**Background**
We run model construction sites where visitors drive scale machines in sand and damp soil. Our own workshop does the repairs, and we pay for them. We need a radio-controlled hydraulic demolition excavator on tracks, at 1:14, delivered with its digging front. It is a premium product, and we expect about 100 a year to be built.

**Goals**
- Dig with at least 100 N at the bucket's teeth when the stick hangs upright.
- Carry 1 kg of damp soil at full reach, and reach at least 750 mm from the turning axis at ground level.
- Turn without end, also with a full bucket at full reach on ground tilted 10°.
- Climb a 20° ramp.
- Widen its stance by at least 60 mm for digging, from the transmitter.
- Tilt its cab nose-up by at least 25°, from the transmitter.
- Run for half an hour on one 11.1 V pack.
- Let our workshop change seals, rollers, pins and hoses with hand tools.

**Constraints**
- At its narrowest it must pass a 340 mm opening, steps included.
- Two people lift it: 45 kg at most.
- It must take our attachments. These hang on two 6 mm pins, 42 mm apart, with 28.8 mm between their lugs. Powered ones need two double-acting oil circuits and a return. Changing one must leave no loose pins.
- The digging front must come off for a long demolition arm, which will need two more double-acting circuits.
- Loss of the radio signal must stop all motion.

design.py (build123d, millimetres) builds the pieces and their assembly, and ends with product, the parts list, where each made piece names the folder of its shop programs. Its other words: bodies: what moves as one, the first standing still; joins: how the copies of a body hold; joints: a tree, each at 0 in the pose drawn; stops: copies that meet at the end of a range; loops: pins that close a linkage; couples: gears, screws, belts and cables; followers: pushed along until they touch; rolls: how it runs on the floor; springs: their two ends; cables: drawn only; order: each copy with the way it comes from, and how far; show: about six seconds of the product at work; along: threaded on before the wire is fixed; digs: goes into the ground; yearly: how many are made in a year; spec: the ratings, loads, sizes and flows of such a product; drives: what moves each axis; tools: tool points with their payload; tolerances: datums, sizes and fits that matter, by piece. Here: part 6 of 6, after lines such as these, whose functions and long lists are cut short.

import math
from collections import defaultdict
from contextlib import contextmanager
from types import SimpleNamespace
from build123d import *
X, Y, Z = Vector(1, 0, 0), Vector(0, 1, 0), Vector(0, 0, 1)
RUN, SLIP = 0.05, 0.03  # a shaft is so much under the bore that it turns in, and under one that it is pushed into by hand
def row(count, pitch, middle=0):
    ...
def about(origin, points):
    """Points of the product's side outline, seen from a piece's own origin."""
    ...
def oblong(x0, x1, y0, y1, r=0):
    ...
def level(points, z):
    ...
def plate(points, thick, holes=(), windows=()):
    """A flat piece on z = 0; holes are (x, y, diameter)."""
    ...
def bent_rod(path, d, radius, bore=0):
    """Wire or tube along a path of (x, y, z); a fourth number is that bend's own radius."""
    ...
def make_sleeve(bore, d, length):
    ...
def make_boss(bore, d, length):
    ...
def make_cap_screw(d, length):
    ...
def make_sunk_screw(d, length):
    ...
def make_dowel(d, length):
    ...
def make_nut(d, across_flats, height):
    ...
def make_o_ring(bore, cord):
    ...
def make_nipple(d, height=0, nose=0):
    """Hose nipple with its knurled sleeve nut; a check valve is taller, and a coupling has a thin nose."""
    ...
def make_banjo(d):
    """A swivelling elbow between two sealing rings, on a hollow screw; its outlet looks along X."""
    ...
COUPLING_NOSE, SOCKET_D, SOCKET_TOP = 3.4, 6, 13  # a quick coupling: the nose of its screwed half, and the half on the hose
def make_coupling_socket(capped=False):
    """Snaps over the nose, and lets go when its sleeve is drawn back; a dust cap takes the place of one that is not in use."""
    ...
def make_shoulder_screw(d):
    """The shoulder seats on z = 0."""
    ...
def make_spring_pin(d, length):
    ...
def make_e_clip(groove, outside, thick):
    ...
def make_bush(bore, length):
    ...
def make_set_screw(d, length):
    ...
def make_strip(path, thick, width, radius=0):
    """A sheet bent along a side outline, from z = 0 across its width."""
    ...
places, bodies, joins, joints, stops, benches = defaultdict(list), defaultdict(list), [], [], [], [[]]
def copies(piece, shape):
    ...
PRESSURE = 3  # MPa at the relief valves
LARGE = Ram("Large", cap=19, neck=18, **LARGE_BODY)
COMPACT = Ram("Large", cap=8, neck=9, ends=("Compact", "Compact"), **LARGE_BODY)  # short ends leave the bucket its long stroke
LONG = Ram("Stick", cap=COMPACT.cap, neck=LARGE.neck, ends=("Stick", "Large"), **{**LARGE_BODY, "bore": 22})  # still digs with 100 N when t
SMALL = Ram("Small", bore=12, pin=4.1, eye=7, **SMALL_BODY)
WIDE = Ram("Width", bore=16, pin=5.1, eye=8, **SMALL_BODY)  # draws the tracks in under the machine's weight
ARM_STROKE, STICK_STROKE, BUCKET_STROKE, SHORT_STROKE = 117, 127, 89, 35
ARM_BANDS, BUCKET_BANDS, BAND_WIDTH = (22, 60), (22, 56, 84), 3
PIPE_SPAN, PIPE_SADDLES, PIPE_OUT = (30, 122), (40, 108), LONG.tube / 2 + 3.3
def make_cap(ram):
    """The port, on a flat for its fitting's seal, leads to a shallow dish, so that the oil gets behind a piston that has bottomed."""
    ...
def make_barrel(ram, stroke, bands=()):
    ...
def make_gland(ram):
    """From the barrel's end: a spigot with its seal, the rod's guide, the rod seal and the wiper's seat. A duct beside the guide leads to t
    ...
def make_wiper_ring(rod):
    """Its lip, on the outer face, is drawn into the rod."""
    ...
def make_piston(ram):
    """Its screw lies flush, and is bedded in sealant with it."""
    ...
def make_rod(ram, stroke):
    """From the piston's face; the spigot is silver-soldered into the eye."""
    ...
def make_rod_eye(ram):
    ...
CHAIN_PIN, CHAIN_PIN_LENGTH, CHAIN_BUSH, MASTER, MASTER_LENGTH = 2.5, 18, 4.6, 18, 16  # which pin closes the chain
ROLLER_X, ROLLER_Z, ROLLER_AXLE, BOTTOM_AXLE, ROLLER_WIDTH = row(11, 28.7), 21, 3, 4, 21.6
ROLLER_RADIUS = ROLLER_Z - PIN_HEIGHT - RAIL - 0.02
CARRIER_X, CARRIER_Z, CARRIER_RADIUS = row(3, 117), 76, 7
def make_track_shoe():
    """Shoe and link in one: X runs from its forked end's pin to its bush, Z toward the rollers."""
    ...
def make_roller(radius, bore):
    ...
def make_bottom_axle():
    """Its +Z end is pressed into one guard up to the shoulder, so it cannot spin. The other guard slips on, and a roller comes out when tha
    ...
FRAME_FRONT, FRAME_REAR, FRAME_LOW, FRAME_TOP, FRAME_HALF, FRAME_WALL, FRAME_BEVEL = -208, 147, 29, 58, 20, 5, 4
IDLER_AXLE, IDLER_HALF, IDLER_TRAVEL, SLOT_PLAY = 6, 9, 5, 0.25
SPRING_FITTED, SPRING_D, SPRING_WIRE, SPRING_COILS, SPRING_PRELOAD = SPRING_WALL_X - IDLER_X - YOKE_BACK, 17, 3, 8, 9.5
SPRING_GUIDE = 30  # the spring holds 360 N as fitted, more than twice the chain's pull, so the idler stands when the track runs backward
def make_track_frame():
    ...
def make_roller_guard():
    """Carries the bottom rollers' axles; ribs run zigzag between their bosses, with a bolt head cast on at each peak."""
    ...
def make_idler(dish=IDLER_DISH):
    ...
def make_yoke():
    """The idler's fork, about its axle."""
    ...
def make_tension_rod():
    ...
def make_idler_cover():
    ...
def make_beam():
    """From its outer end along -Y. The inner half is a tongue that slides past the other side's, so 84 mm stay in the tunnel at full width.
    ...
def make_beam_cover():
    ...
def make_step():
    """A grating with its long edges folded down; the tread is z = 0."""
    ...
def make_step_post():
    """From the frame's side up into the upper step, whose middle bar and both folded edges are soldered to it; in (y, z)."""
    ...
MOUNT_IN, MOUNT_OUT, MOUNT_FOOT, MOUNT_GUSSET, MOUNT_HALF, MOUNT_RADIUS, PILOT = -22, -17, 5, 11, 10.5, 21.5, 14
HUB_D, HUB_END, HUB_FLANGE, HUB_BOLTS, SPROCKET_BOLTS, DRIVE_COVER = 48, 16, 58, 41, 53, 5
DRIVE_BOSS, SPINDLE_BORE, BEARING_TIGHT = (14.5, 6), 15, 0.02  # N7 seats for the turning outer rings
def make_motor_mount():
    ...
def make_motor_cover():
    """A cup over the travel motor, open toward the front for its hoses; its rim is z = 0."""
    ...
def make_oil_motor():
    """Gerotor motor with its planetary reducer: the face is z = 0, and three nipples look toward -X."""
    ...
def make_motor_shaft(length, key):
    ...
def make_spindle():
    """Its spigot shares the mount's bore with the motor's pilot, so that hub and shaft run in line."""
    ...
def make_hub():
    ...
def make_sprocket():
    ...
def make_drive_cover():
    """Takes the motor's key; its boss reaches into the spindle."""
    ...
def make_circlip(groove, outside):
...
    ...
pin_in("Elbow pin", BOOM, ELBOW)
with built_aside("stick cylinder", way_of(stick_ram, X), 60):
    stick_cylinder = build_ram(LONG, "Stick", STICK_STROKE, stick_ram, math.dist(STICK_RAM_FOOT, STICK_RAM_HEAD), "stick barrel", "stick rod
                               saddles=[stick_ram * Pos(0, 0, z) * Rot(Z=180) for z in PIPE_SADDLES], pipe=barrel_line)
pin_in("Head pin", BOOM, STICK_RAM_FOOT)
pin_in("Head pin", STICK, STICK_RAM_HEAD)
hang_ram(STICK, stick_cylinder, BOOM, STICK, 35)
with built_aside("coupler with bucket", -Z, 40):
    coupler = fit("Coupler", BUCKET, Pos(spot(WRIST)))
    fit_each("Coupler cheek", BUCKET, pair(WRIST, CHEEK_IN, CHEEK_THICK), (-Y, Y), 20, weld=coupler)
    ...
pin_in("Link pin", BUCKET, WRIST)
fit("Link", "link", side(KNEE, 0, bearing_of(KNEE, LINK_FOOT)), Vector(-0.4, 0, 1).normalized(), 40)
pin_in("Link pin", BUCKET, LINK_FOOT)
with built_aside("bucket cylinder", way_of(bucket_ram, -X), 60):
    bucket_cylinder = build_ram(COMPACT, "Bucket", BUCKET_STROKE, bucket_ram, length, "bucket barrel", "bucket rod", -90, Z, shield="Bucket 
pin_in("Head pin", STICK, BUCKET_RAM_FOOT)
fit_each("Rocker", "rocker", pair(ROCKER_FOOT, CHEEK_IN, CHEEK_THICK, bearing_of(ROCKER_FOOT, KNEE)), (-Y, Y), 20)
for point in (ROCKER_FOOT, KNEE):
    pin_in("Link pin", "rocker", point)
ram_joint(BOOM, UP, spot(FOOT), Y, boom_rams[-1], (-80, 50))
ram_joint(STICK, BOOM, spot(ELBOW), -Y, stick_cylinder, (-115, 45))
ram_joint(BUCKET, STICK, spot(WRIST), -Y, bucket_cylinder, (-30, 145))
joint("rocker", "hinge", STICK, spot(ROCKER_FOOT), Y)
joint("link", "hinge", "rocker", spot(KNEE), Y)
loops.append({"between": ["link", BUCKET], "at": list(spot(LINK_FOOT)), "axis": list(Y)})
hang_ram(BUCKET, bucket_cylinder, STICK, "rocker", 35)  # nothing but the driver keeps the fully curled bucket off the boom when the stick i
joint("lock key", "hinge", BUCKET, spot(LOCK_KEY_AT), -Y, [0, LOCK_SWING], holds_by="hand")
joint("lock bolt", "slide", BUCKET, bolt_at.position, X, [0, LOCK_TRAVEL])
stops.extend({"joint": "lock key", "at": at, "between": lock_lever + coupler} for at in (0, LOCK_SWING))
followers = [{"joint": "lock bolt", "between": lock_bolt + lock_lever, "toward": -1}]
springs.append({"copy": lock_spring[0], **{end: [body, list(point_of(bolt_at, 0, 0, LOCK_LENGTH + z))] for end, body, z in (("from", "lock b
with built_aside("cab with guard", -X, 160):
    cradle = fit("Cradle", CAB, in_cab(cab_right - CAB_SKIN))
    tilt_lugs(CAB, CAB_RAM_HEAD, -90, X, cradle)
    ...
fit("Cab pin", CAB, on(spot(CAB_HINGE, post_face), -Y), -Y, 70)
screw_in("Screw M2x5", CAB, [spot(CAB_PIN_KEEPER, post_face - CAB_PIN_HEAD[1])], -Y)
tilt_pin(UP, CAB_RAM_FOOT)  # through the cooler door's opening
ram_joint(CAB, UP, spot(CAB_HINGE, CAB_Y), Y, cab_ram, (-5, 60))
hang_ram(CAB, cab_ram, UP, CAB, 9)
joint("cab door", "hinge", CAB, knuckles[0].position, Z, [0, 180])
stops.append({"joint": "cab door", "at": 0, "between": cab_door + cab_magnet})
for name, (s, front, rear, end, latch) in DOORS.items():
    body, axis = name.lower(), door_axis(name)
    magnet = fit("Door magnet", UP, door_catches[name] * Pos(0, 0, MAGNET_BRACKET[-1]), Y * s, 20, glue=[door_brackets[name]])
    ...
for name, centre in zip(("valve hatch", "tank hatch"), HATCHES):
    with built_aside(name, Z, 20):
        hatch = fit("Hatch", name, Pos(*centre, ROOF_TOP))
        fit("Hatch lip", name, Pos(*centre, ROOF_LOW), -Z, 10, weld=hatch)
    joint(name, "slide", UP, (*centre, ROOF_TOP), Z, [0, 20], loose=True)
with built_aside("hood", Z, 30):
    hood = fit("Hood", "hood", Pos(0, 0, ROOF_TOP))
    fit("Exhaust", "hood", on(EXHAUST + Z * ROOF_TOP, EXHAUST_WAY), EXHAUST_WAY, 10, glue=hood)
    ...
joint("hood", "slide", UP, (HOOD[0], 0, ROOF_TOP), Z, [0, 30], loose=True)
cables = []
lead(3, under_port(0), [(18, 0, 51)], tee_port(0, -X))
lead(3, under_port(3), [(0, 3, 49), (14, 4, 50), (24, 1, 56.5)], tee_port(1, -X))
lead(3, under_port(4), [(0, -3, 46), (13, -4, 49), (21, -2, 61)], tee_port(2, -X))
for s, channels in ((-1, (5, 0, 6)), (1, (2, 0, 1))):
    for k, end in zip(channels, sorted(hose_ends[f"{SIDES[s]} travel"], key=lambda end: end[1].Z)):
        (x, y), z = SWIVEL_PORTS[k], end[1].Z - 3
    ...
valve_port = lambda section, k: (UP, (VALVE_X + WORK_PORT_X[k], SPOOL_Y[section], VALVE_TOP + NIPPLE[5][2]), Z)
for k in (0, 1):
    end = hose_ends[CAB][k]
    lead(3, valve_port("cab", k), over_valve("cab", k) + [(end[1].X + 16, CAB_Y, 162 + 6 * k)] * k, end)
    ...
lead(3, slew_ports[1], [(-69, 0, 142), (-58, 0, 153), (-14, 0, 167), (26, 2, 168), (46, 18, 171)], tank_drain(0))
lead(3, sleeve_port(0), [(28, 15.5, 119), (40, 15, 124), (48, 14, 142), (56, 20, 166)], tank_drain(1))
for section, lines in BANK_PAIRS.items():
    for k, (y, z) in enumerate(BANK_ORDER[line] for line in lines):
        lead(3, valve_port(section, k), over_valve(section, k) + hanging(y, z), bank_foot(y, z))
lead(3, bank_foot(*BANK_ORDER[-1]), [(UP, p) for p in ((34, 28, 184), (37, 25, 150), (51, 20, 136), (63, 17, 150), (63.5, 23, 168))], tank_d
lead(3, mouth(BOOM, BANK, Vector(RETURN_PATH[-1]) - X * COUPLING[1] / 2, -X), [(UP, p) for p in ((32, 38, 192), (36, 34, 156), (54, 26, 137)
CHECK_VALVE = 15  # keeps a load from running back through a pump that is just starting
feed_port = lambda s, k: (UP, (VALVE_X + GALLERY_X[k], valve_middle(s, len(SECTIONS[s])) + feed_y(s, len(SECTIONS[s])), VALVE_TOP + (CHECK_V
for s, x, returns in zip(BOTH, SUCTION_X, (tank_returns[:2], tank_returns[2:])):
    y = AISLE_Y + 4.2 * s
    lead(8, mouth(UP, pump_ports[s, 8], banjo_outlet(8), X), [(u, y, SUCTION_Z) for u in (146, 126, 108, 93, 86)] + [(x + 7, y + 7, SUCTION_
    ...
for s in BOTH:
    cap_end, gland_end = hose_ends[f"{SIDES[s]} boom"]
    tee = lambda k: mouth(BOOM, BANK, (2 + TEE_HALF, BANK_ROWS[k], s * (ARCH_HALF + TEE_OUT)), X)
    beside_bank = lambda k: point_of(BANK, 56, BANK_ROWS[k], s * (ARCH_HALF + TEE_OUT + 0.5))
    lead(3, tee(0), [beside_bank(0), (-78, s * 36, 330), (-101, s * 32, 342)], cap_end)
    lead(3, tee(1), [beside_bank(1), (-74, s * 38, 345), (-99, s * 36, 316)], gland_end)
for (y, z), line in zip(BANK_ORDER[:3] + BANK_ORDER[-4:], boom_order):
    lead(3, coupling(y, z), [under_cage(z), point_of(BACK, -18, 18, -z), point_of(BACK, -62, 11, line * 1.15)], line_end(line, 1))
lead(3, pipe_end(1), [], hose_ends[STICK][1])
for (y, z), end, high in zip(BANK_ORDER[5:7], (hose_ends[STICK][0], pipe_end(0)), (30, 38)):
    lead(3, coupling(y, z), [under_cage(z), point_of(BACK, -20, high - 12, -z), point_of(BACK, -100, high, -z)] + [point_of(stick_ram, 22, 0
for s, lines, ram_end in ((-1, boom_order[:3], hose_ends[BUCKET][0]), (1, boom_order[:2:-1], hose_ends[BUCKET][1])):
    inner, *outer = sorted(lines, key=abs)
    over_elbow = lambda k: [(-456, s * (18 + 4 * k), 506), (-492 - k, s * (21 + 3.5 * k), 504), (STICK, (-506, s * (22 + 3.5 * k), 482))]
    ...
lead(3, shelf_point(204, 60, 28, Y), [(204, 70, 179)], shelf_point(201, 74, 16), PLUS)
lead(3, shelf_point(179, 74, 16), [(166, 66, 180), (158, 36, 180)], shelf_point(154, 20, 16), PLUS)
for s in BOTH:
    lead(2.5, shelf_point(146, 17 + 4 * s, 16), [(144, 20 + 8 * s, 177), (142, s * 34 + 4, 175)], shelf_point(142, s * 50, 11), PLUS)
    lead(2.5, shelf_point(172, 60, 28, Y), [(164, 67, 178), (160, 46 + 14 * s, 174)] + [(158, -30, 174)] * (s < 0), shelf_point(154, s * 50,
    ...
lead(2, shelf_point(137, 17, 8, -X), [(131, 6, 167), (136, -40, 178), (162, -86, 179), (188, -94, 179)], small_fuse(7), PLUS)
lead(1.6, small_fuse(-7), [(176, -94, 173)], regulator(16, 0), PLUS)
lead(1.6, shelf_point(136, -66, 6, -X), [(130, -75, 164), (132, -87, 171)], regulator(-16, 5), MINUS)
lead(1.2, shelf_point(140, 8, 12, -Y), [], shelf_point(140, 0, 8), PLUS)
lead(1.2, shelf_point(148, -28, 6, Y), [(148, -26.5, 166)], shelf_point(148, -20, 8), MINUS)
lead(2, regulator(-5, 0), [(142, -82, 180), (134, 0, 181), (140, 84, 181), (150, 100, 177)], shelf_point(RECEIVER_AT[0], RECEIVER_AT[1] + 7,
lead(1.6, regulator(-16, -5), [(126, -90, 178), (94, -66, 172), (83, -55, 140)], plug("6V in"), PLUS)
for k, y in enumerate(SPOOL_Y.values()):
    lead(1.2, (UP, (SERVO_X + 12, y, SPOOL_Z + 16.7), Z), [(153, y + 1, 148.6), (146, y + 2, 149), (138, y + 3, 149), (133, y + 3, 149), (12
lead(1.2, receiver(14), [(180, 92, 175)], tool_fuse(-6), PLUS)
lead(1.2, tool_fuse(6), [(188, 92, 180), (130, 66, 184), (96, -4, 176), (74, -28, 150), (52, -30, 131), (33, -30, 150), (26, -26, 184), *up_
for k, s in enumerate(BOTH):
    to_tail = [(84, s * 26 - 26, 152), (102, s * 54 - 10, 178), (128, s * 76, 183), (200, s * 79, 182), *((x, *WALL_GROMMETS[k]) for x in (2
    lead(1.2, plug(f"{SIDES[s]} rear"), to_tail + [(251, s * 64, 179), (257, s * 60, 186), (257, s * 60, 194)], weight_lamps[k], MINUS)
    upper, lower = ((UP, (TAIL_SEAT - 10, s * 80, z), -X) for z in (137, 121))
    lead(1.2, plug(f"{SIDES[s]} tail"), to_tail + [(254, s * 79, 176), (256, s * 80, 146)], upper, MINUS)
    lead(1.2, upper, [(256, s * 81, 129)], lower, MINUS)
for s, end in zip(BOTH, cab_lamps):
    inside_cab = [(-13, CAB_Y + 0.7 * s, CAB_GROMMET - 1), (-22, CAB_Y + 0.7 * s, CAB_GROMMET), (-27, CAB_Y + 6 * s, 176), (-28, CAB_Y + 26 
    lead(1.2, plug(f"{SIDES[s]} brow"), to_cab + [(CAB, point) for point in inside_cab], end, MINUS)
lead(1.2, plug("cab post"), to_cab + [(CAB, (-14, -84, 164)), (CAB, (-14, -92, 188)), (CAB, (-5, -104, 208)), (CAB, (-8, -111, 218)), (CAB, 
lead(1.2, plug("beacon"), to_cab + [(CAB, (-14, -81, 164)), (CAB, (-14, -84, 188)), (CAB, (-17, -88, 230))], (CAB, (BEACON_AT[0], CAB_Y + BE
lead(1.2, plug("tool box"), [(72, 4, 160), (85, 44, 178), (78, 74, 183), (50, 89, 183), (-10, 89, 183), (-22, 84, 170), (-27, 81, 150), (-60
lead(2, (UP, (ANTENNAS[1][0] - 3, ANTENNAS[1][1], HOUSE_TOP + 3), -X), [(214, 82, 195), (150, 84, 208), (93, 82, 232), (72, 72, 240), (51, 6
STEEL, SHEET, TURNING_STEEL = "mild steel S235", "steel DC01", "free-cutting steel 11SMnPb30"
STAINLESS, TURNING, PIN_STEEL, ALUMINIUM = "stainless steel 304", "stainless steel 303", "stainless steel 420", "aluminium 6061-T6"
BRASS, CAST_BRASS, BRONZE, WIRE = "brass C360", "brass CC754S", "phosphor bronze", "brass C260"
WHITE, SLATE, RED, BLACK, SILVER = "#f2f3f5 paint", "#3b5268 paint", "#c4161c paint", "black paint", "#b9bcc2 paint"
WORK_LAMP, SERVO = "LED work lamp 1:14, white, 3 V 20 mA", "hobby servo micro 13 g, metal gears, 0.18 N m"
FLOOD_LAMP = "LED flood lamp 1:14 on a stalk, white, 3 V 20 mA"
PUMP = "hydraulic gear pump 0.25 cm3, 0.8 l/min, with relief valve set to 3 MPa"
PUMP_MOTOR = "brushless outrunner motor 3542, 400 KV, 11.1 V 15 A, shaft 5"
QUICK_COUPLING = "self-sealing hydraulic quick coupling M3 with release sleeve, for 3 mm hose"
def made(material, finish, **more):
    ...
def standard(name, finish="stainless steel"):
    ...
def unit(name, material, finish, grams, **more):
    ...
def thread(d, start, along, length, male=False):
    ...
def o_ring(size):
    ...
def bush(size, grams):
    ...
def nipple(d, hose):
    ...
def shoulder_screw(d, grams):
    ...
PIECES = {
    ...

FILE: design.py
    "Gusset post": made(WIRE, SILVER),
    "Rail post": made(WIRE, SILVER),
    "Upper rail post": made(WIRE, SILVER),
    "Kick plate": made(WIRE, SILVER),
    "Stair rail": made(WIRE, SILVER),
    "Stair bar": made(WIRE, SILVER),
    "Grab rail": made(WIRE, SILVER),
    "Step loop": made(WIRE, SILVER),
    "Mirror arm": made(WIRE, SILVER),
    "Mirror": made("resin", BLACK),
    "Air cleaner": made("resin", BLACK),
    "Oil cooler": made("resin", "#5a7088 paint"),
    "Work lamp": unit(WORK_LAMP, "zinc", BLACK, 1.5),
    "Work lamp lens": unit(WORK_LAMP, "PC", "white plastic", 0.1),
    "Rear lamp": unit(FLOOD_LAMP, "zinc", BLACK, 3),
    "Rear lamp lens": unit(FLOOD_LAMP, "PC", "white plastic", 0.1),
    "Counterweight": made(CAST_BRASS, WHITE),
    "Ballast plate": made(STEEL, "zinc steel"),
    "Tray": made(STEEL, WHITE),
    "Bumper": made("cast steel", WHITE),
    "Tray pin": made(TURNING, "stainless steel"),
    "Tail lens": made("acrylic", "#ff3b1d plastic"),
    "Tail LED": standard("LED 3", "red plastic"),
    "Antenna": made(ALUMINIUM, BLACK),
    "Eye bolt": unit("eye bolt M3 x 4.5", "stainless steel", "stainless steel", 1.5, threads=[thread(3, (0, 0, 0), -Z, 4.5, True)]),
    "Lance": made(TURNING, "stainless steel"),
    "Lance sleeve": made(TURNING, "stainless steel"),
    "Lance clamp": made(STAINLESS, "stainless steel"),
    "Left valve block": made(BRASS, "brass"),
    "Right valve block": made(BRASS, "brass"),
    "Spool": made(PIN_STEEL, "ground steel"),
    "Spool clip": standard("DIN6799 4"),
    "Wall grommet": unit("rubber grommet 4 x 6 x 3", "rubber EPDM", "black rubber", 0.2),
    "Spool seal": o_ring("6x1"),
    "Spool tip seal": o_ring("4x1"),
    "Servo": unit(SERVO, "pa6, glass-filled", "blue plastic", 12.7),
    "Servo spline": unit(SERVO, "brass", "brass", 0.7),
    "Servo coupling": unit("servo coupling, 21-tooth spline 4.8 to 2 mm tongue", "brass", "brass", 1.3),
    "Left servo carrier": made(STEEL, WHITE),
    "Right servo carrier": made(STEEL, WHITE),
    "Stand-off": unit(f"spacer sleeve 5 x 2.7 x {STAND_OFF}", "aluminium", "aluminium", 0.5),
    "Pump": unit(PUMP, "aluminium", BLACK, 88, threads=[thread(3, p, Z, 5) for p in level(PUMP_MOTOR_SCREWS, 0)] + [thread(d, (*p, PUMP_LENGTH), -Z, 6) for d, p in PUMP_PORTS.items()]),
    "Pump shaft": unit(PUMP, "steel", "steel", 7),
    "Pump motor stator": unit(PUMP_MOTOR, "steel and copper", "copper", 85),
    "Pump motor rotor": unit(PUMP_MOTOR, "steel", "#c0507a paint", 60),
    "Tank base": made(ALUMINIUM, "aluminium"),
    "Tank window": made("PET", "clear"),
    "Tank lid": made(STAINLESS, "stainless steel"),
    "Tank seal": made("rubber NBR", "black rubber"),
    "Oil filter": unit("screw-in sintered bronze filter M6, 11 x 28, 40 um", "bronze", "bronze", 8, threads=[thread(6, (0, 0, 0), -Z, 4, True)]),
    "Breather": {**nipple(6, 0), "bought": "filler plug with breather M6"},
    "Shelf": made("aluminium 5052-H32", "aluminium"),
    "Battery": unit("lithium polymer pack 3S 11.1 V 6500 mAh 30 C with protection board, thermistor and XT60 plug", "lithium polymer", "#d9822b plastic", 480),
    "Battery pad": unit("self-adhesive foam pad 44 x 138 x 1", "foam", "black rubber", 2),
    "Battery strap": unit("hook-and-loop battery strap 12 x 200", "nylon webbing", "black plastic", 2, flexible=True),
    "Speed controller": unit("brushless speed controller 40 A, 3S", "aluminium", BLACK, 32),
    "Display": unit("monitor module with display: battery voltage and running time, 7 to 16 V, 50 mA, fused", "ABS", "black plastic", 12),
    "Fuse holder": unit("blade fuse holder with 40 A fuse", "PA6", "black plastic", 14),
    "Small fuse holder": unit("mini blade fuse holder with 7.5 A fuse", "PA6", "black plastic", 7),
    "Tool fuse holder": unit("in-line fuse holder with 1 A fuse", "PA6", "black plastic", 3),
    "Main switch": unit("main switch module 60 A 12 V with rocker", "PA6", "red plastic", 22),
    "Receiver": unit("radio receiver 2.4 GHz, 18 channels with failsafe and XT30 power input, 6 V 10 A", "ABS", "black plastic", 18),
    "Regulator": unit("servo regulator 11.1 V to 6 V 10 A", "aluminium", "blue paint", 22),
    "Light board": made("FR4", "green"),
    "Board spacer": unit("spacer sleeve 6 x 3.2 x 5", "PA6", "white plastic", 0.1),
    "Cradle": made(STEEL, WHITE),
    "Cab left wall": made(SHEET, WHITE),
    "Cab right wall": made(SHEET, WHITE),
    "Cab roof": made(SHEET, WHITE),
    "Cab door": made(SHEET, WHITE),
    "Door handle": made(SHEET, BLACK),
    "Door pane": made("acrylic", "clear"),
    "Quarter pane": made("acrylic", "clear"),
    "Right pane": made("acrylic", "clear"),
    "Door window frame": made(SHEET, BLACK),
    "Quarter frame": made(SHEET, BLACK),
    "Right window frame": made(SHEET, BLACK),
    "Rear pane": made("acrylic", "clear"),
    "Windscreen": made("acrylic", "clear"),
    "Wiper": made(STAINLESS, BLACK),
    "Guard foot": made(STAINLESS, SLATE),
    "Guard post": made(STEEL, SLATE),
    "Cab sill": made(STEEL, WHITE),
    "Guard hoop": made(STAINLESS, SLATE),
    "Guard bar": made(STAINLESS, SLATE),
    "Guard slat": made(STAINLESS, SLATE),
    "Roof guard": made(STAINLESS, SLATE),
    "Catwalk": made(STAINLESS, "stainless steel"),
    "Step plate": made(STAINLESS, "stainless steel"),
    "Cab hinge fixed leaf": unit("miniature butt hinge 8 x 6.4", "brass", "nickel", 0.3),
    "Cab hinge moving leaf": unit("miniature butt hinge 8 x 6.4", "brass", "nickel", 0.2),
    "Cab interior": made("resin", "#1c1d20 paint"),
    "Beacon": unit("rotating LED beacon 1:14, amber, 6 V 40 mA", "PC", "#ffae2a plastic", 2),
    "Cab grommet": unit("rubber grommet 4 x 6 x 2", "rubber EPDM", "black rubber", 0.2),
    "Cab pin": made(TURNING, "stainless steel"),
    "Base web": made(STEEL, WHITE),
    "Base back": made(STEEL, WHITE),
    "Base belly": made(STEEL, WHITE),
    "Foot boss": made(STEEL, WHITE),
    "Exchange boss": made(STEEL, WHITE),
    "Ram boss": made(STEEL, WHITE),
    "Left ear": made("cast steel", WHITE),
    "Right ear": made("cast steel", WHITE),
    "Bank clamp": made(STEEL, SILVER),
    "Bank line": made("copper", SILVER),
    "Cross line": made("copper", SILVER),
    "Return line": made("copper", SILVER),
    "Line tee": unit("solder-on tee for 3 mm tube and two 3 mm hoses", "brass", "brass", 2),
    "Line elbow": unit("solder-on elbow for 3 mm tube and 3 mm hose", "brass", "brass", 2),
    "Manifold": made(WIRE, BLACK),
    "Manifold foot": made(STEEL, WHITE),
    "Hose cage": made(WIRE, BLACK),
    "Manifold latch": made(STAINLESS, "stainless steel"),
    "Quick coupling": {**nipple(3, 3), "bought": QUICK_COUPLING},
    "Quick coupling socket": unit(QUICK_COUPLING, "brass", "nickel", 1.4),
    "Coupling cap": unit("dust cap for quick coupling M3", "rubber NBR", "black rubber", 0.1),
    "Magnetic connector": unit("magnetic connector pair, 2 poles, 6 V 1 A", "PA6", "black plastic", 2),
    "Left boom web": made(STEEL, WHITE),
    "Right boom web": made(STEEL, WHITE),
    "Boom top": made(STEEL, WHITE),
    "Boom belly": made(STEEL, WHITE),
    "Stick ram lug": made(STEEL, WHITE),
    "Boom clamp": made(STEEL, SILVER),
    "Hose clip": made(SHEET, BLACK),
    "Boom line": made("copper", SILVER),
    "Barrel line": made("copper", SILVER),
    "Line coupling": unit("solder-on hose coupling for 3 mm tube", "brass", "nickel", 0.4),
    "Lock cover": made(STEEL, RED),
    "Lifting eye": made(STEEL, WHITE),
    "Lashing eye": made(SHEET, WHITE),
    "Pipe stay": made(SHEET, SILVER),
    "Lifting pad": made(STEEL, WHITE),
    "Stick web": made(STEEL, WHITE),
    "Stick rear": made(STEEL, WHITE),
    "Stick front": made(STEEL, WHITE),
    "Stick bridge": made(STEEL, WHITE),
    "Elbow boss": made(STEEL, WHITE),
    "Wrist boss": made(STEEL, WHITE),
    "Head boss": made(STEEL, WHITE),
    "Pivot bush": bush("8 x 10 x 10", 2),
    "Wrist bush": bush("6 x 8 x 10", 1.6),
    "Stick line": made("copper", SILVER),
    "Line clamp": made(BRASS, SILVER),
    "Rocker": made(STEEL, RED),
    "Link": made(CAST_BRASS, SLATE),
    "Coupler": made(STEEL, BLACK),
    "Coupler cheek": made(STEEL, BLACK),
    "Oil block": made(ALUMINIUM, "black anodised aluminium"),
    "Lock bolt": made(TURNING, "stainless steel"),
    "Lock key": made(TURNING, "stainless steel"),
    "Lock lever": standard("ISO2338 2.5x24"),
    "Lock spring": made("spring steel", "blackened steel"),
    "Bucket shell": made(STEEL, SLATE),
    "Bucket beam": made(STEEL, SLATE),
    "Bucket side": made(STEEL, SLATE),
    "Bucket cheek": made(STEEL, SLATE),
    "Wear plate": made(SHEET, SLATE),
    "Bucket lip": made("structural steel S355", SLATE),
    "Bucket lug": made(STEEL, SLATE),
    "Wear strip": made(STEEL, SLATE),
    "Tooth": made(CAST_BRASS, "brass"),
    "Pivot pin": made(PIN_STEEL, "stainless steel"),
    "Elbow pin": made(PIN_STEEL, "stainless steel"),
    "Ram pin": made(PIN_STEEL, "stainless steel"),
    "Ear pin": made(PIN_STEEL, "stainless steel"),
    "Head pin": made(PIN_STEEL, "stainless steel"),
    "Link pin": made(PIN_STEEL, "stainless steel"),
    "Pin cap": made(TURNING, "stainless steel"),
    "Arm shield": made(STAINLESS, SLATE),
    "Bucket shield": made(STAINLESS, SLATE),
    "Shield foot": made(WIRE, SLATE),
    "Rail saddle": made(WIRE, SLATE),
    "Pipe saddle": made(WIRE, SLATE),
    "Guide rail": made(STAINLESS, "stainless steel"),
    "Shoulder screw 4": shoulder_screw(4, 2.1),
    "Shoulder screw 5": shoulder_screw(5, 4.1),
    "Screw M1.6x12": standard("ISO4762 M1.6x12"),
    "Screw M1.6x3": standard("ISO4762 M1.6x3"),
    "Screw M1.6x5": standard("ISO4762 M1.6x5"),
    "Screw M2.5x8": standard("ISO4762 M2.5x8"),
    "Screw M2.5x20": standard("ISO4762 M2.5x20"),
    "Screw M2x10": standard("ISO4762 M2x10"),
    "Screw M2x20": standard("ISO4762 M2x20", "blackened steel"),
    "Screw M2x5": standard("ISO4762 M2x5"),
    "Screw M2x6": standard("ISO4762 M2x6"),
    "Screw M2x8": standard("ISO4762 M2x8"),
    "Screw M3x10": standard("ISO4762 M3x10"),
    "Screw M3x16": standard("ISO4762 M3x16"),
    "Screw M3x6": standard("ISO4762 M3x6"),
    "Screw M3x8": standard("ISO4762 M3x8"),
    "Screw M4x12": standard("ISO4762 M4x12"),
    "Screw M4x40": standard("ISO4762 M4x40"),
    "Sunk screw M3x10": standard("ISO10642 M3x10"),
    "Sunk screw M3x12": standard("ISO10642 M3x12"),
    "Sunk screw M3x14": standard("ISO10642 M3x14"),
    "Sunk screw M3x16": standard("ISO10642 M3x16"),
    "Sunk screw M3x8": standard("ISO10642 M3x8"),
    "Sunk screw M4x12": standard("ISO10642 M4x12"),
}

if __name__ == "__main__":
    assembly = Compound(children=[
        *copies("Large cap", make_cap(LARGE)),  # Large cap
        *copies("Compact cap", make_cap(COMPACT)),  # Compact cap
        *copies("Stick cap", make_cap(LONG)),  # Stick cap
        *copies("Small cap", make_cap(SMALL)),  # Small cap
        *copies("Width cap", make_cap(WIDE)),  # Width cap
        *copies("Arm barrel", make_barrel(LARGE, ARM_STROKE, ARM_BANDS)),  # Arm barrel
        *copies("Stick barrel", make_barrel(LONG, STICK_STROKE, ARM_BANDS[1:])),  # Stick barrel
        *copies("Bucket barrel", make_barrel(COMPACT, BUCKET_STROKE, BUCKET_BANDS)),  # Bucket barrel
        *copies("Short barrel", make_barrel(SMALL, SHORT_STROKE)),  # Short barrel
        *copies("Width barrel", make_barrel(WIDE, SHORT_STROKE)),  # Width barrel
        *copies("Large gland", make_gland(LARGE)),  # Large gland
        *copies("Stick gland", make_gland(LONG)),  # Stick gland
        *copies("Small gland", make_gland(SMALL)),  # Small gland
        *copies("Width gland", make_gland(WIDE)),  # Width gland
        *copies("Large piston", make_piston(LARGE)),  # Large piston
        *copies("Stick piston", make_piston(LONG)),  # Stick piston
        *copies("Small piston", make_piston(SMALL)),  # Small piston
        *copies("Width piston", make_piston(WIDE)),  # Width piston
        *copies("Arm rod", make_rod(LARGE, ARM_STROKE)),  # Arm rod
        *copies("Stick rod", make_rod(LONG, STICK_STROKE)),  # Stick rod
        *copies("Bucket rod", make_rod(COMPACT, BUCKET_STROKE)),  # Bucket rod
        *copies("Short rod", make_rod(SMALL, SHORT_STROKE)),  # Short rod
        *copies("Large rod eye", make_rod_eye(LARGE)),  # Large rod eye
        *copies("Compact rod eye", make_rod_eye(COMPACT)),  # Compact rod eye
        *copies("Small rod eye", make_rod_eye(SMALL)),  # Small rod eye
        *copies("Width rod eye", make_rod_eye(WIDE)),  # Width rod eye
        *copies("Large bore seal", make_o_ring(15, 1.5)),  # Large bore seal
        *copies("Stick bore seal", make_o_ring(19, 1.5)),  # Stick bore seal
        *copies("Large rod seal", make_o_ring(10, 1.5)),  # Large rod seal
        *copies("Small bore seal", make_o_ring(10, 1)),  # Small bore seal
        *copies("Small rod seal", make_o_ring(6, 1)),  # Small rod seal
        *copies("Width bore seal", make_o_ring(14, 1)),  # Width bore seal
        *copies("Large rod wiper", make_wiper_ring(LARGE.rod)),  # Large rod wiper
        *copies("Small rod wiper", make_wiper_ring(SMALL.rod)),  # Small rod wiper
        *copies("Nipple M3", make_nipple(3)),  # Nipple M3
        *copies("Nipple M4", make_nipple(4)),  # Nipple M4
        *copies("Banjo M3", make_banjo(3)),  # Banjo M3
        *copies("Banjo M5", make_banjo(5)),  # Banjo M5
        *copies("Banjo M8", make_banjo(8)),  # Banjo M8
        *copies("Plug M4", make_set_screw(4, 4)),  # Plug M4
        *copies("Plug M5", make_set_screw(5, 4)),  # Plug M5
        *copies("Plug M6", make_set_screw(6, 4)),  # Plug M6
        *copies("Nipple M5", make_nipple(5)),  # Nipple M5
        *copies("Return nipple", make_nipple(5)),  # Return nipple
        *copies("Check valve", make_nipple(5, CHECK_VALVE)),  # Check valve
        *copies("Nipple M8", make_nipple(8)),  # Nipple M8
        *copies("Sprocket", make_sprocket()),  # Sprocket
        *copies("Track shoe", make_track_shoe()),  # Track shoe
        *copies("Track pin", make_dowel(CHAIN_PIN, CHAIN_PIN_LENGTH)),  # Track pin
        *copies("Master pin", make_spring_pin(CHAIN_PIN, MASTER_LENGTH)),  # Master pin
        *copies("Bottom roller", make_roller(ROLLER_RADIUS, BOTTOM_AXLE)),  # Bottom roller
        *copies("Carrier roller", make_roller(CARRIER_RADIUS, ROLLER_AXLE + RUN)),  # Carrier roller
        *copies("Roller axle", make_dowel(ROLLER_AXLE, 30)),  # Roller axle
        *copies("Bottom axle", make_bottom_axle()),  # Bottom axle

        *copies("Track frame", make_track_frame()),  # Track frame
        *copies("Roller guard", make_roller_guard()),  # Roller guard
        *copies("Idler", make_idler()),  # Idler
        *copies("Idler bush", make_bush(IDLER_AXLE, 6)),  # Idler bush
        *copies("Idler axle", make_dowel(IDLER_AXLE - SLIP, 2 * FRAME_HALF - 0.4)),  # Idler axle
        *copies("Idler yoke", make_yoke()),  # Idler yoke
        *copies("Tension rod", make_tension_rod()),  # Tension rod
        *copies("Tension nut", make_nut(4, 7, 5)),  # Tension nut
        *copies("Tension spring", make_sleeve(SPRING_D - 2 * SPRING_WIRE, SPRING_D, SPRING_FITTED)),  # Tension spring
        *copies("Spring guide", make_sleeve(4.3, 10, SPRING_GUIDE)),  # Spring guide
        *copies("Idler cover", make_idler_cover()),  # Idler cover
        *copies("Beam", make_beam()),  # Beam
        *copies("Beam cover", make_beam_cover()),  # Beam cover
        *copies("Step", make_step()),  # Step
        *copies("Step post", make_step_post()),  # Step post
        *copies("Motor mount", make_motor_mount()),  # Motor mount
        *copies("Motor cover", make_motor_cover()),  # Motor cover
        *copies("Travel motor", make_oil_motor()),  # Travel motor
        *copies("Travel motor shaft", make_motor_shaft(HUB_END + DRIVE_COVER - MOUNT_IN, DRIVE_COVER + DRIVE_BOSS[1])),  # Travel motor shaft
        *copies("Slew motor", make_oil_motor()),  # Slew motor
        *copies("Slew motor shaft", make_motor_shaft(DECK_TOP - GEAR_Z - 0.5, GEAR_WIDTH)),  # Slew motor shaft
        *copies("Spindle", make_spindle()),  # Spindle
        *copies("Hub", make_hub()),  # Hub
        *copies("Drive cover", make_drive_cover()),  # Drive cover
        *copies("Hub bearing inner ring", make_sleeve(20, 23.8, 7)),  # Hub bearing inner ring
        *copies("Hub bearing outer ring", make_sleeve(23.9, 32, 7)),  # Hub bearing outer ring
        *copies("Hub seal", make_sleeve(24, 32, 4)),  # Hub seal
        *copies("Hub circlip", make_circlip(19, 23.6)),  # Hub circlip
        *copies("Centre frame", make_centre_frame()),  # Centre frame
        *copies("Tee block", make_tee_block()),  # Tee block
        *copies("Top plate", make_top_plate()),  # Top plate
        *copies("Towing eye", make_towing_eye()),  # Towing eye
        *copies("Slew hub", make_slew_hub()),  # Slew hub
        *copies("Slew ring", make_slew_ring()),  # Slew ring
        *copies("Dowel", make_dowel(*DOWEL)),  # Dowel
        *copies("Slew spacer", make_boss(SLEW_D - 7, SLEW_D - 0.1, DECK_Z - SLEW_TOP)),  # Slew spacer
        *copies("Slew clamp", make_slew_clamp()),  # Slew clamp
        *copies("Slew bearing inner ring", make_sleeve(SLEW_BORE, 84.15, SLEW_WIDTH)),  # Slew bearing inner ring
        *copies("Slew bearing outer ring", make_sleeve(84.2, SLEW_D, SLEW_WIDTH)),  # Slew bearing outer ring
        *copies("Slew gear", make_slew_gear()),  # Slew gear
        *copies("Slew pinion", make_slew_pinion()),  # Slew pinion
        *copies("Relief valve", make_relief_valve()),  # Relief valve
        *copies("Swivel spindle", make_swivel_spindle()),  # Swivel spindle
        *copies("Swivel sleeve", make_swivel_sleeve()),  # Swivel sleeve
        *copies("Swivel circlip", make_circlip(SWIVEL_NECK - 1, 27)),  # Swivel circlip
        *copies("Sleeve pin", make_dowel(*SLEEVE_PIN)),  # Sleeve pin
        *copies("Swivel seal", make_o_ring(23.5, 1.5)),  # Swivel seal
        *copies("Deck", make_deck()),  # Deck
        *copies("Boom tower", make_tower()),  # Boom tower
        *copies("Tower boss", make_tower_boss()),  # Tower boss
        *copies("Ram lug", make_ram_lug()),  # Ram lug
        *copies("Cab bracket", make_cab_bracket()),  # Cab bracket
        *copies("Tilt lug", make_tilt_lug(LUG_THICK, SMALL.pin)),  # Tilt lug
        *copies("Tapped tilt lug", make_tilt_lug(TAPPED_LUG, 3)),  # Tapped tilt lug
        *copies("Tilt stop", make_boss(SMALL.rod + 0.1, 10, TILT_STOP)),  # Tilt stop
        *copies("Rear wall", make_rear_wall()),  # Rear wall
        *copies("Roof pillar", make_pillar(ROOF_LOW - DECK_TOP)),  # Roof pillar
        *copies("Shelf pillar", make_pillar(SHELF_Z - DECK_TOP)),  # Shelf pillar
        *copies("Left skirt", make_left_skirt()),  # Left skirt
        *copies("Right skirt", make_right_skirt()),  # Right skirt
        *copies("Tank panel", make_tank_panel()),  # Tank panel
        *copies("Locker door", make_door("Locker door")),  # Locker door
        *copies("Cooler door", make_door("Cooler door")),  # Cooler door
        *copies("Pump door", make_door("Pump door")),  # Pump door
        *copies("Valve door", make_door("Valve door")),  # Valve door
        *copies("Box door", make_door("Box door")),  # Box door
        *copies("Door tube", make_sleeve(DOOR_BORE, DOOR_TUBE, DOOR_TUBE_LENGTH)),  # Door tube
        *copies("Door collar", make_sleeve(DOOR_BORE, DOOR_TUBE, SILL + SEAM / 2 - DECK_TOP)),  # Door collar
        *copies("Door pin", make_dowel(DOOR_PIN, 45)),  # Door pin
        *copies("Door magnet", make_dowel(*MAGNET)),  # Door magnet
        *copies("Hatch magnet", make_dowel(MAGNET[0], ROOF_THICK)),  # Hatch magnet
        *copies("Magnet bracket", make_magnet_bracket()),  # Magnet bracket
        *copies("Louvre", make_louvre()),  # Louvre
        *copies("Mesh", make_mesh()),  # Mesh
        *copies("Latch", make_latch()),  # Latch
        *copies("Tool box", make_tool_box()),  # Tool box
        *copies("Well wall", make_well_wall()),  # Well wall
        *copies("Bay wall", make_bay_wall()),  # Bay wall
        *copies("Roof", make_roof()),  # Roof
        *copies("Hatch", make_hatch()),  # Hatch
        *copies("Hatch lip", make_hatch_lip()),  # Hatch lip
        *copies("Hood", make_hood()),  # Hood
        *copies("Hood mesh", make_hood_mesh()),  # Hood mesh
        *copies("Hood frame", make_hood_frame()),  # Hood frame
        *copies("Exhaust", make_exhaust()),  # Exhaust
        *copies("Rail", bent_rod(RAIL_PATH, RAIL_WIRE, RAIL_BEND)),  # Rail
        *copies("Mid rail", bent_rod(MID_RAIL_PATH, RAIL_WIRE, RAIL_BEND)),  # Mid rail
        *copies("Side rail", bent_rod(SIDE_RAIL_PATH, RAIL_WIRE, RAIL_BEND)),  # Side rail
        *copies("Side mid rail", bent_rod([(0, 0, 0), (0, 0, SIDE_RAIL_LONG - RAIL_WIRE)], RAIL_WIRE, 0)),  # Side mid rail
        *copies("Gusset post", make_gusset_post()),  # Gusset post
        *copies("Rail post", bent_rod([(0, 0, 0), (0, 0, RAIL_MID - RAIL_WIRE / 2)], RAIL_WIRE, 0)),  # Rail post
        *copies("Upper rail post", bent_rod([(0, 0, 0), (0, 0, RAIL_HIGH - RAIL_MID - RAIL_WIRE)], RAIL_WIRE, 0)),  # Upper rail post
        *copies("Kick plate", make_kick_plate()),  # Kick plate
        *copies("Stair rail", bent_rod(STAIR_RAIL_PATH, RAIL_WIRE, RAIL_BEND)),  # Stair rail
        *copies("Stair bar", make_stair_bar()),  # Stair bar
        *copies("Grab rail", bent_rod(GRAB_PATH, RAIL_WIRE, 4)),  # Grab rail
        *copies("Step loop", bent_rod(LOOP_PATH, LOOP_WIRE, LOOP_HALF)),  # Step loop
        *copies("Mirror arm", bent_rod(MIRROR_PATH, RAIL_WIRE, 4)),  # Mirror arm
        *copies("Mirror", make_mirror()),  # Mirror
        *copies("Air cleaner", make_air_cleaner()),  # Air cleaner
        *copies("Oil cooler", make_oil_cooler()),  # Oil cooler
        *copies("Work lamp", make_work_lamp(*SMALL_LAMP)),  # Work lamp
        *copies("Work lamp lens", make_lamp_lens(*SMALL_LAMP)),  # Work lamp lens
        *copies("Rear lamp", make_work_lamp(*REAR_LAMP)),  # Rear lamp
        *copies("Rear lamp lens", make_lamp_lens(*REAR_LAMP)),  # Rear lamp lens
        *copies("Counterweight", make_counterweight()),  # Counterweight
        *copies("Ballast plate", make_ballast()),  # Ballast plate
        *copies("Tray", make_tray()),  # Tray
        *copies("Bumper", make_bumper()),  # Bumper
        *copies("Tray pin", make_tray_pin()),  # Tray pin
        *copies("Tail lens", make_tail_lens()),  # Tail lens
        *copies("Tail LED", make_led()),  # Tail LED
        *copies("Antenna", make_antenna()),  # Antenna
        *copies("Eye bolt", make_eye_bolt()),  # Eye bolt
        *copies("Lance", make_lance()),  # Lance
        *copies("Lance sleeve", make_boss(4.1, *LANCE_SLEEVE)),  # Lance sleeve
        *copies("Lance clamp", make_lance_clamp()),  # Lance clamp
        *copies("Left valve block", make_valve_block(VALVE_BLOCKS["Left valve block"][1])),  # Left valve block
        *copies("Right valve block", make_valve_block(VALVE_BLOCKS["Right valve block"][1])),  # Right valve block
        *copies("Spool", make_spool()),  # Spool
        *copies("Spool clip", make_e_clip(4, 9, 0.7)),  # Spool clip
        *copies("Wall grommet", make_grommet(REAR_WALL)),  # Wall grommet
        *copies("Spool seal", make_o_ring(6, 1)),  # Spool seal
        *copies("Spool tip seal", make_o_ring(4, 1)),  # Spool tip seal
        *copies("Servo", make_servo()),  # Servo
        *copies("Servo spline", make_servo_spline()),  # Servo spline
        *copies("Servo coupling", make_servo_coupling()),  # Servo coupling
        *copies("Left servo carrier", make_servo_carrier(len(SECTIONS[-1]))),  # Left servo carrier
        *copies("Right servo carrier", make_servo_carrier(len(SECTIONS[1]))),  # Right servo carrier
        *copies("Stand-off", make_sleeve(2.7, 5, STAND_OFF)),  # Stand-off
        *copies("Pump", make_pump()),  # Pump
        *copies("Pump shaft", make_pump_shaft()),  # Pump shaft
        *copies("Pump motor stator", make_pump_stator()),  # Pump motor stator
        *copies("Pump motor rotor", make_pump_rotor()),  # Pump motor rotor
        *copies("Tank base", make_tank_base()),  # Tank base
        *copies("Tank window", make_tank_cover(TANK_PANE, False)),  # Tank window
        *copies("Tank lid", make_tank_cover(TANK_FRAME)),  # Tank lid
        *copies("Tank seal", make_tank_cover(GASKET)),  # Tank seal
        *copies("Oil filter", make_oil_filter()),  # Oil filter
        *copies("Breather", make_nipple(6)),  # Breather
        *copies("Shelf", make_shelf()),  # Shelf
        *copies("Battery", make_case(*BATTERY)),  # Battery
        *copies("Battery pad", make_case(*BATTERY[:2], BATTERY_PAD)),  # Battery pad
        *copies("Battery strap", make_strap()),  # Battery strap
        *copies("Speed controller", make_case(24, 44, 11, 5)),  # Speed controller
        *copies("Display", make_case(24, 32, 8)),  # Display
        *copies("Fuse holder", make_case(30, 12, 16)),  # Fuse holder
        *copies("Small fuse holder", make_case(22, 10, 14)),  # Small fuse holder
        *copies("Tool fuse holder", make_case(18, 8, 8)),  # Tool fuse holder
        *copies("Main switch", make_case(22, 18, 16)),  # Main switch
        *copies("Receiver", make_case(46, 26, 14)),  # Receiver
        *copies("Regulator", make_case(38, 20, 10, 3)),  # Regulator
        *copies("Light board", make_board()),  # Light board
        *copies("Board spacer", make_sleeve(3.2, 6, BOARD_LIFT)),  # Board spacer
        *copies("Cradle", make_cradle()),  # Cradle
        *copies("Cab left wall", make_left_wall()),  # Cab left wall
        *copies("Cab right wall", make_right_wall()),  # Cab right wall
        *copies("Cab roof", make_cab_roof()),  # Cab roof
        *copies("Cab door", make_cab_door()),  # Cab door
        *copies("Door handle", cab_plate(CAB_HANDLE, SKIN)),  # Door handle
        *copies("Door pane", make_pane(DOOR_PANE)),  # Door pane
        *copies("Quarter pane", make_pane(QUARTER_PANE)),  # Quarter pane
        *copies("Right pane", make_pane(RIGHT_PANE)),  # Right pane
        *copies("Door window frame", make_window_frame(DOOR_PANE, DOOR_BARS)),  # Door window frame
        *copies("Quarter frame", make_window_frame(QUARTER_PANE)),  # Quarter frame
        *copies("Right window frame", make_window_frame(RIGHT_PANE)),  # Right window frame
        *copies("Rear pane", make_rear_pane()),  # Rear pane
        *copies("Windscreen", make_windscreen()),  # Windscreen
        *copies("Wiper", make_wiper()),  # Wiper
        *copies("Guard foot", make_guard_foot()),  # Guard foot
        *copies("Guard post", make_guard_post()),  # Guard post
        *copies("Cab sill", make_cab_sill()),  # Cab sill
        *copies("Guard hoop", make_guard_hoop()),  # Guard hoop
        *copies("Guard bar", bent_rod([(0, 0, 0), (0, 0, 2 * POST_Y - GUARD_ROD)], GUARD_BAR, 0)),  # Guard bar
        *copies("Guard slat", make_slat()),  # Guard slat
        *copies("Roof guard", make_roof_guard()),  # Roof guard
        *copies("Catwalk", make_catwalk()),  # Catwalk
        *copies("Step plate", make_step_plate()),  # Step plate
        *copies("Cab hinge fixed leaf", make_hinge_leaf(True)),  # Cab hinge fixed leaf
        *copies("Cab hinge moving leaf", make_hinge_leaf(False)),  # Cab hinge moving leaf
        *copies("Cab interior", make_interior()),  # Cab interior
        *copies("Beacon", make_beacon()),  # Beacon
        *copies("Cab grommet", make_grommet(CRADLE_THICK)),  # Cab grommet
        *copies("Cab pin", make_cab_pin()),  # Cab pin
        *copies("Base web", make_base_web()),  # Base web
        *copies("Base back", make_strip(about(FOOT, BASE_BACK_PATH), STRIP, 2 * (BASE_HALF - WEB))),  # Base back
        *copies("Base belly", make_strip(about(FOOT, BASE_BELLY_PATH), STRIP, 2 * (BASE_HALF - WEB))),  # Base belly
        *copies("Foot boss", make_boss(PIVOT_PIN + 2, 18, 2 * (TOWER_IN - SIDE_PLAY))),  # Foot boss
        *copies("Exchange boss", make_boss(PIVOT_PIN, 14, 2 * (BOOM_HALF - BOOM_WEB - SIDE_PLAY))),  # Exchange boss
        *copies("Ram boss", make_boss(LINK_PIN, 14, 2 * (RAM_Y - LARGE.eye / 2 - SIDE_PLAY))),  # Ram boss
        *copies("Left ear", make_ear(-1)),  # Left ear
        *copies("Right ear", make_ear(1)),  # Right ear
        *copies("Bank clamp", make_bank_clamp()),  # Bank clamp
        *copies("Bank line", bent_rod(BANK_PATH, LINE_D, LINE_BEND, LINE_BORE)),  # Bank line
        *copies("Cross line", bent_rod(ARCH_PATH, LINE_D, LINE_BEND, LINE_BORE)),  # Cross line
        *copies("Return line", bent_rod(RETURN_PATH, LINE_D, LINE_BEND, LINE_BORE)),  # Return line
        *copies("Line tee", make_line_tee(True)),  # Line tee
        *copies("Line elbow", make_line_tee(False)),  # Line elbow
        *copies("Manifold", make_manifold()),  # Manifold
        *copies("Manifold foot", make_manifold_foot()),  # Manifold foot
        *copies("Hose cage", make_hose_cage()),  # Hose cage
        *copies("Manifold latch", make_manifold_latch()),  # Manifold latch
        *copies("Quick coupling", make_nipple(3, nose=COUPLING_NOSE)),  # Quick coupling
        *copies("Quick coupling socket", make_coupling_socket()),  # Quick coupling socket
        *copies("Coupling cap", make_coupling_socket(capped=True)),  # Coupling cap
        *copies("Magnetic connector", make_case(9, 6, 8)),  # Magnetic connector
        *copies("Left boom web", make_boom_web(-1)),  # Left boom web
        *copies("Right boom web", make_boom_web(1)),  # Right boom web
        *copies("Boom top", make_boom_strip(BOOM_TOP_PATH, BOOM_TOP_THICK)),  # Boom top
        *copies("Boom belly", make_boom_strip(BOOM_BELLY_PATH, STRIP)),  # Boom belly
        *copies("Stick ram lug", make_stick_ram_lug()),  # Stick ram lug
        *copies("Boom clamp", make_boom_clamp()),  # Boom clamp
        *copies("Hose clip", make_hose_clip()),  # Hose clip
        *copies("Boom line", make_sleeve(LINE_BORE, LINE_D, BOOM_LINE_X[1] - BOOM_LINE_X[0])),  # Boom line
        *copies("Barrel line", make_sleeve(LINE_BORE, LINE_D, PIPE_SPAN[1] - PIPE_SPAN[0])),  # Barrel line
        *copies("Line coupling", make_sleeve(LINE_D + 0.05, *COUPLING)),  # Line coupling
        *copies("Lock cover", make_lock_cover()),  # Lock cover
        *copies("Lifting eye", make_lifting_eye()),  # Lifting eye
        *copies("Lashing eye", make_lashing_eye()),  # Lashing eye
        *copies("Pipe stay", make_pipe_stay()),  # Pipe stay
        *copies("Lifting pad", make_lifting_pad()),  # Lifting pad
        *copies("Stick web", make_stick_web()),  # Stick web
        *copies("Stick rear", make_strip(about(ELBOW, STICK_REAR_PATH), STRIP, 2 * (STICK_HALF - WEB))),  # Stick rear
        *copies("Stick front", make_strip(about(ELBOW, STICK_FRONT_PATH), STRIP, 2 * (STICK_HALF - WEB))),  # Stick front
        *copies("Stick bridge", make_stick_bridge()),  # Stick bridge
        *copies("Elbow boss", make_boss(PIVOT_PIN + 2, 18, 2 * (BOOM_NARROW - BOOM_WEB - SIDE_PLAY))),  # Elbow boss
        *copies("Wrist boss", make_boss(LINK_PIN + 2, 13, 2 * STICK_HALF)),  # Wrist boss
        *copies("Head boss", make_head_boss()),  # Head boss
        *copies("Pivot bush", make_bush(PIVOT_PIN, 10)),  # Pivot bush
        *copies("Wrist bush", make_bush(LINK_PIN, 10)),  # Wrist bush
        *copies("Stick line", bent_rod(STICK_LINE_PATH, LINE_D, LINE_BEND, LINE_BORE)),  # Stick line
        *copies("Line clamp", make_line_clamp()),  # Line clamp
        *copies("Rocker", make_rocker()),  # Rocker
        *copies("Link", make_link()),  # Link
        *copies("Coupler", make_coupler()),  # Coupler
        *copies("Coupler cheek", make_coupler_cheek()),  # Coupler cheek
        *copies("Oil block", make_oil_block()),  # Oil block
        *copies("Lock bolt", make_lock_bolt()),  # Lock bolt
        *copies("Lock key", make_lock_key()),  # Lock key
        *copies("Lock lever", make_dowel(*LOCK_LEVER)),  # Lock lever
        *copies("Lock spring", make_lock_spring()),  # Lock spring
        *copies("Bucket shell", make_bucket_shell()),  # Bucket shell
        *copies("Bucket beam", make_bucket_beam()),  # Bucket beam
        *copies("Bucket side", make_bucket_side()),  # Bucket side
        *copies("Bucket cheek", make_bucket_cheek()),  # Bucket cheek
        *copies("Wear plate", make_wear_plate()),  # Wear plate
        *copies("Bucket lip", plate(oblong(-LIP_LENGTH, 0, -BUCKET_IN - BUCKET_WEB, BUCKET_IN + BUCKET_WEB), LIP_THICK)),  # Bucket lip
        *copies("Bucket lug", make_bucket_lug()),  # Bucket lug
        *copies("Wear strip", plate(oblong(*row(2, WEAR_STRIP[0]), *row(2, WEAR_STRIP[1]), 0.5), 1)),  # Wear strip
        *copies("Tooth", make_tooth()),  # Tooth
        *copies("Pivot pin", make_pin("Pivot pin")),  # Pivot pin
        *copies("Elbow pin", make_pin("Elbow pin")),  # Elbow pin
        *copies("Ram pin", make_pin("Ram pin")),  # Ram pin
        *copies("Ear pin", make_pin("Ear pin")),  # Ear pin
        *copies("Head pin", make_pin("Head pin")),  # Head pin
        *copies("Link pin", make_pin("Link pin")),  # Link pin
        *copies("Pin cap", make_pin_cap()),  # Pin cap
        *copies("Arm shield", make_shield(ARM_SHIELD)),  # Arm shield
        *copies("Bucket shield", make_shield(BUCKET_SHIELD)),  # Bucket shield
        *copies("Shield foot", saddle(LARGE.eye_d / 2, SHIELD_OUT, 4.5)),  # Shield foot
        *copies("Rail saddle", saddle(LARGE.tube / 2, RAIL_OUT, 4.5)),  # Rail saddle
        *copies("Pipe saddle", saddle(LONG.tube / 2, PIPE_OUT, 4.5)),  # Pipe saddle
        *copies("Guide rail", make_guide_rail()),  # Guide rail
        *copies("Shoulder screw 4", make_shoulder_screw(4)),  # Shoulder screw 4
        *copies("Shoulder screw 5", make_shoulder_screw(5)),  # Shoulder screw 5
        *copies("Screw M1.6x12", make_cap_screw(1.6, 12)),  # Screw M1.6x12
        *copies("Screw M1.6x3", make_cap_screw(1.6, 3)),  # Screw M1.6x3
        *copies("Screw M1.6x5", make_cap_screw(1.6, 5)),  # Screw M1.6x5
        *copies("Screw M2.5x8", make_cap_screw(2.5, 8)),  # Screw M2.5x8
        *copies("Screw M2.5x20", make_cap_screw(2.5, 20)),  # Screw M2.5x20
        *copies("Screw M2x10", make_cap_screw(2, 10)),  # Screw M2x10
        *copies("Screw M2x20", make_cap_screw(2, 20)),  # Screw M2x20
        *copies("Screw M2x5", make_cap_screw(2, 5)),  # Screw M2x5
        *copies("Screw M2x6", make_cap_screw(2, 6)),  # Screw M2x6
        *copies("Screw M2x8", make_cap_screw(2, 8)),  # Screw M2x8
        *copies("Screw M3x10", make_cap_screw(3, 10)),  # Screw M3x10
        *copies("Screw M3x16", make_cap_screw(3, 16)),  # Screw M3x16
        *copies("Screw M3x6", make_cap_screw(3, 6)),  # Screw M3x6
        *copies("Screw M3x8", make_cap_screw(3, 8)),  # Screw M3x8
        *copies("Screw M4x12", make_cap_screw(4, 12)),  # Screw M4x12
        *copies("Screw M4x40", make_cap_screw(4, 40)),  # Screw M4x40
        *copies("Sunk screw M3x10", make_sunk_screw(3, 10)),  # Sunk screw M3x10
        *copies("Sunk screw M3x12", make_sunk_screw(3, 12)),  # Sunk screw M3x12
        *copies("Sunk screw M3x14", make_sunk_screw(3, 14)),  # Sunk screw M3x14
        *copies("Sunk screw M3x16", make_sunk_screw(3, 16)),  # Sunk screw M3x16
        *copies("Sunk screw M3x8", make_sunk_screw(3, 8)),  # Sunk screw M3x8
        *copies("Sunk screw M4x12", make_sunk_screw(4, 12)),  # Sunk screw M4x12
    ])

product = {
    "name": "Radio-controlled hydraulic demolition excavator, 1:14",
    "yearly": 100,
    "pieces": {name: piece if "bought" in piece else {"folder": name.lower().replace(" ", "_"), **piece} for name, piece in PIECES.items()},

    "bodies": dict(bodies), "joins": joins, "joints": joints, "stops": stops, "loops": loops, "couples": couples, "followers": followers, "springs": springs, "drives": drives,
    # 11.1 V, 36 A at most: the pack, through the 40 A fuse and the main switch, which stops everything, to both 40 A speed controllers;
    #     each feeds its 15 A pump motor by three leads. The display, and the regulator behind a 7.5 A fuse, hang on the switch
    #     and the common minus.
    # 6 V, 10 A: the regulator to the receiver's power input, and through it to the 13 valve servos (0.6 A each, stalled) and, behind
    #     a 1 A fuse, the tool's connector. The receiver commands the speed controllers: the radio's mixer runs each pump only as fast as
    #     its open valves ask, so little oil goes over the relief valve. Without a signal it stops the pumps and centres the valves.
    # 6 V, 0.25 A: the regulator to the light board, and from there to six work lamps, two pairs of tail lamps and the beacon.
    # Oil, 3 MPa, 0.8 l/min a pump: the left one feeds boom (0.76) and left track (0.14); the right one stick (0.8) or bucket (0.53), slew (0.3)
    #     and right track. No axis has a brake or an encoder, and no wire crosses the slew joint.
    "cables": cables,
    # The dowel holes are reamed through both pieces once they are screwed together, and the pieces are marked as a pair.
    "tolerances": {"together": [["Slew ring", "Deck"], ["Slew hub", "Top plate"]]},
    "order": benches[0],
    "rolls": {"along": [-1, 0, 0], "wheels": [["left travel", "Sprocket-1"], ["right travel", "Sprocket-2"]]},  # they roll on their chains
    "tools": [{"on": "Bucket shell-1", "at": list(spot(LIP_TIP)), "payload_kg": 1}],
    "digs": [name for name in bodies[BUCKET] if name.startswith(("Bucket", "Tooth", "Wear"))],
    "spec": {"grams": 38500, "volts": 11.1, "run_hours": 0.5,
             # The breather keeps the tank at the air's pressure, and only the cylinders and valves see the pumps'.
             "loads": [{"in": "Tank base-1", "bar": 0.1}, {"in": "Tank window-1", "bar": 0.1}] + [{"in": f"{kind} barrel-1", "bar": 10 * PRESSURE} for kind in ("Arm", "Stick", "Bucket", "Short", "Width")],
             "flows": [{"of": "oil", "bar": 10 * PRESSURE, "in": list(Vector(feed_port(-1, 1)[1]) - Z), "out": list(Vector(valve_port("boom", 0)[1]) - Z), "open": {"boom spool": SPOOL_TURN}, "shut": {"boom spool": 0}}]},
    "show": [*crawl(3),
             {"move": {"left width": 14, "right width": 14, "left boom rod": rod_out(BOOM, -27), "stick rod": rod_out(STICK, -50)}, "seconds": 1.8},
             {"move": {"left boom rod": rod_out(BOOM, -26), "stick rod": rod_out(STICK, -12), "bucket rod": rod_out(BUCKET, 85)}, "seconds": 2},
             {"move": {"left boom rod": rod_out(BOOM, 10), UP: 60}, "seconds": 1.8},
             {"move": {"stick rod": rod_out(STICK, -60), "bucket rod": rod_out(BUCKET, 0), "cab rod": rod_out(CAB, 30)}, "seconds": 1.7}],
}
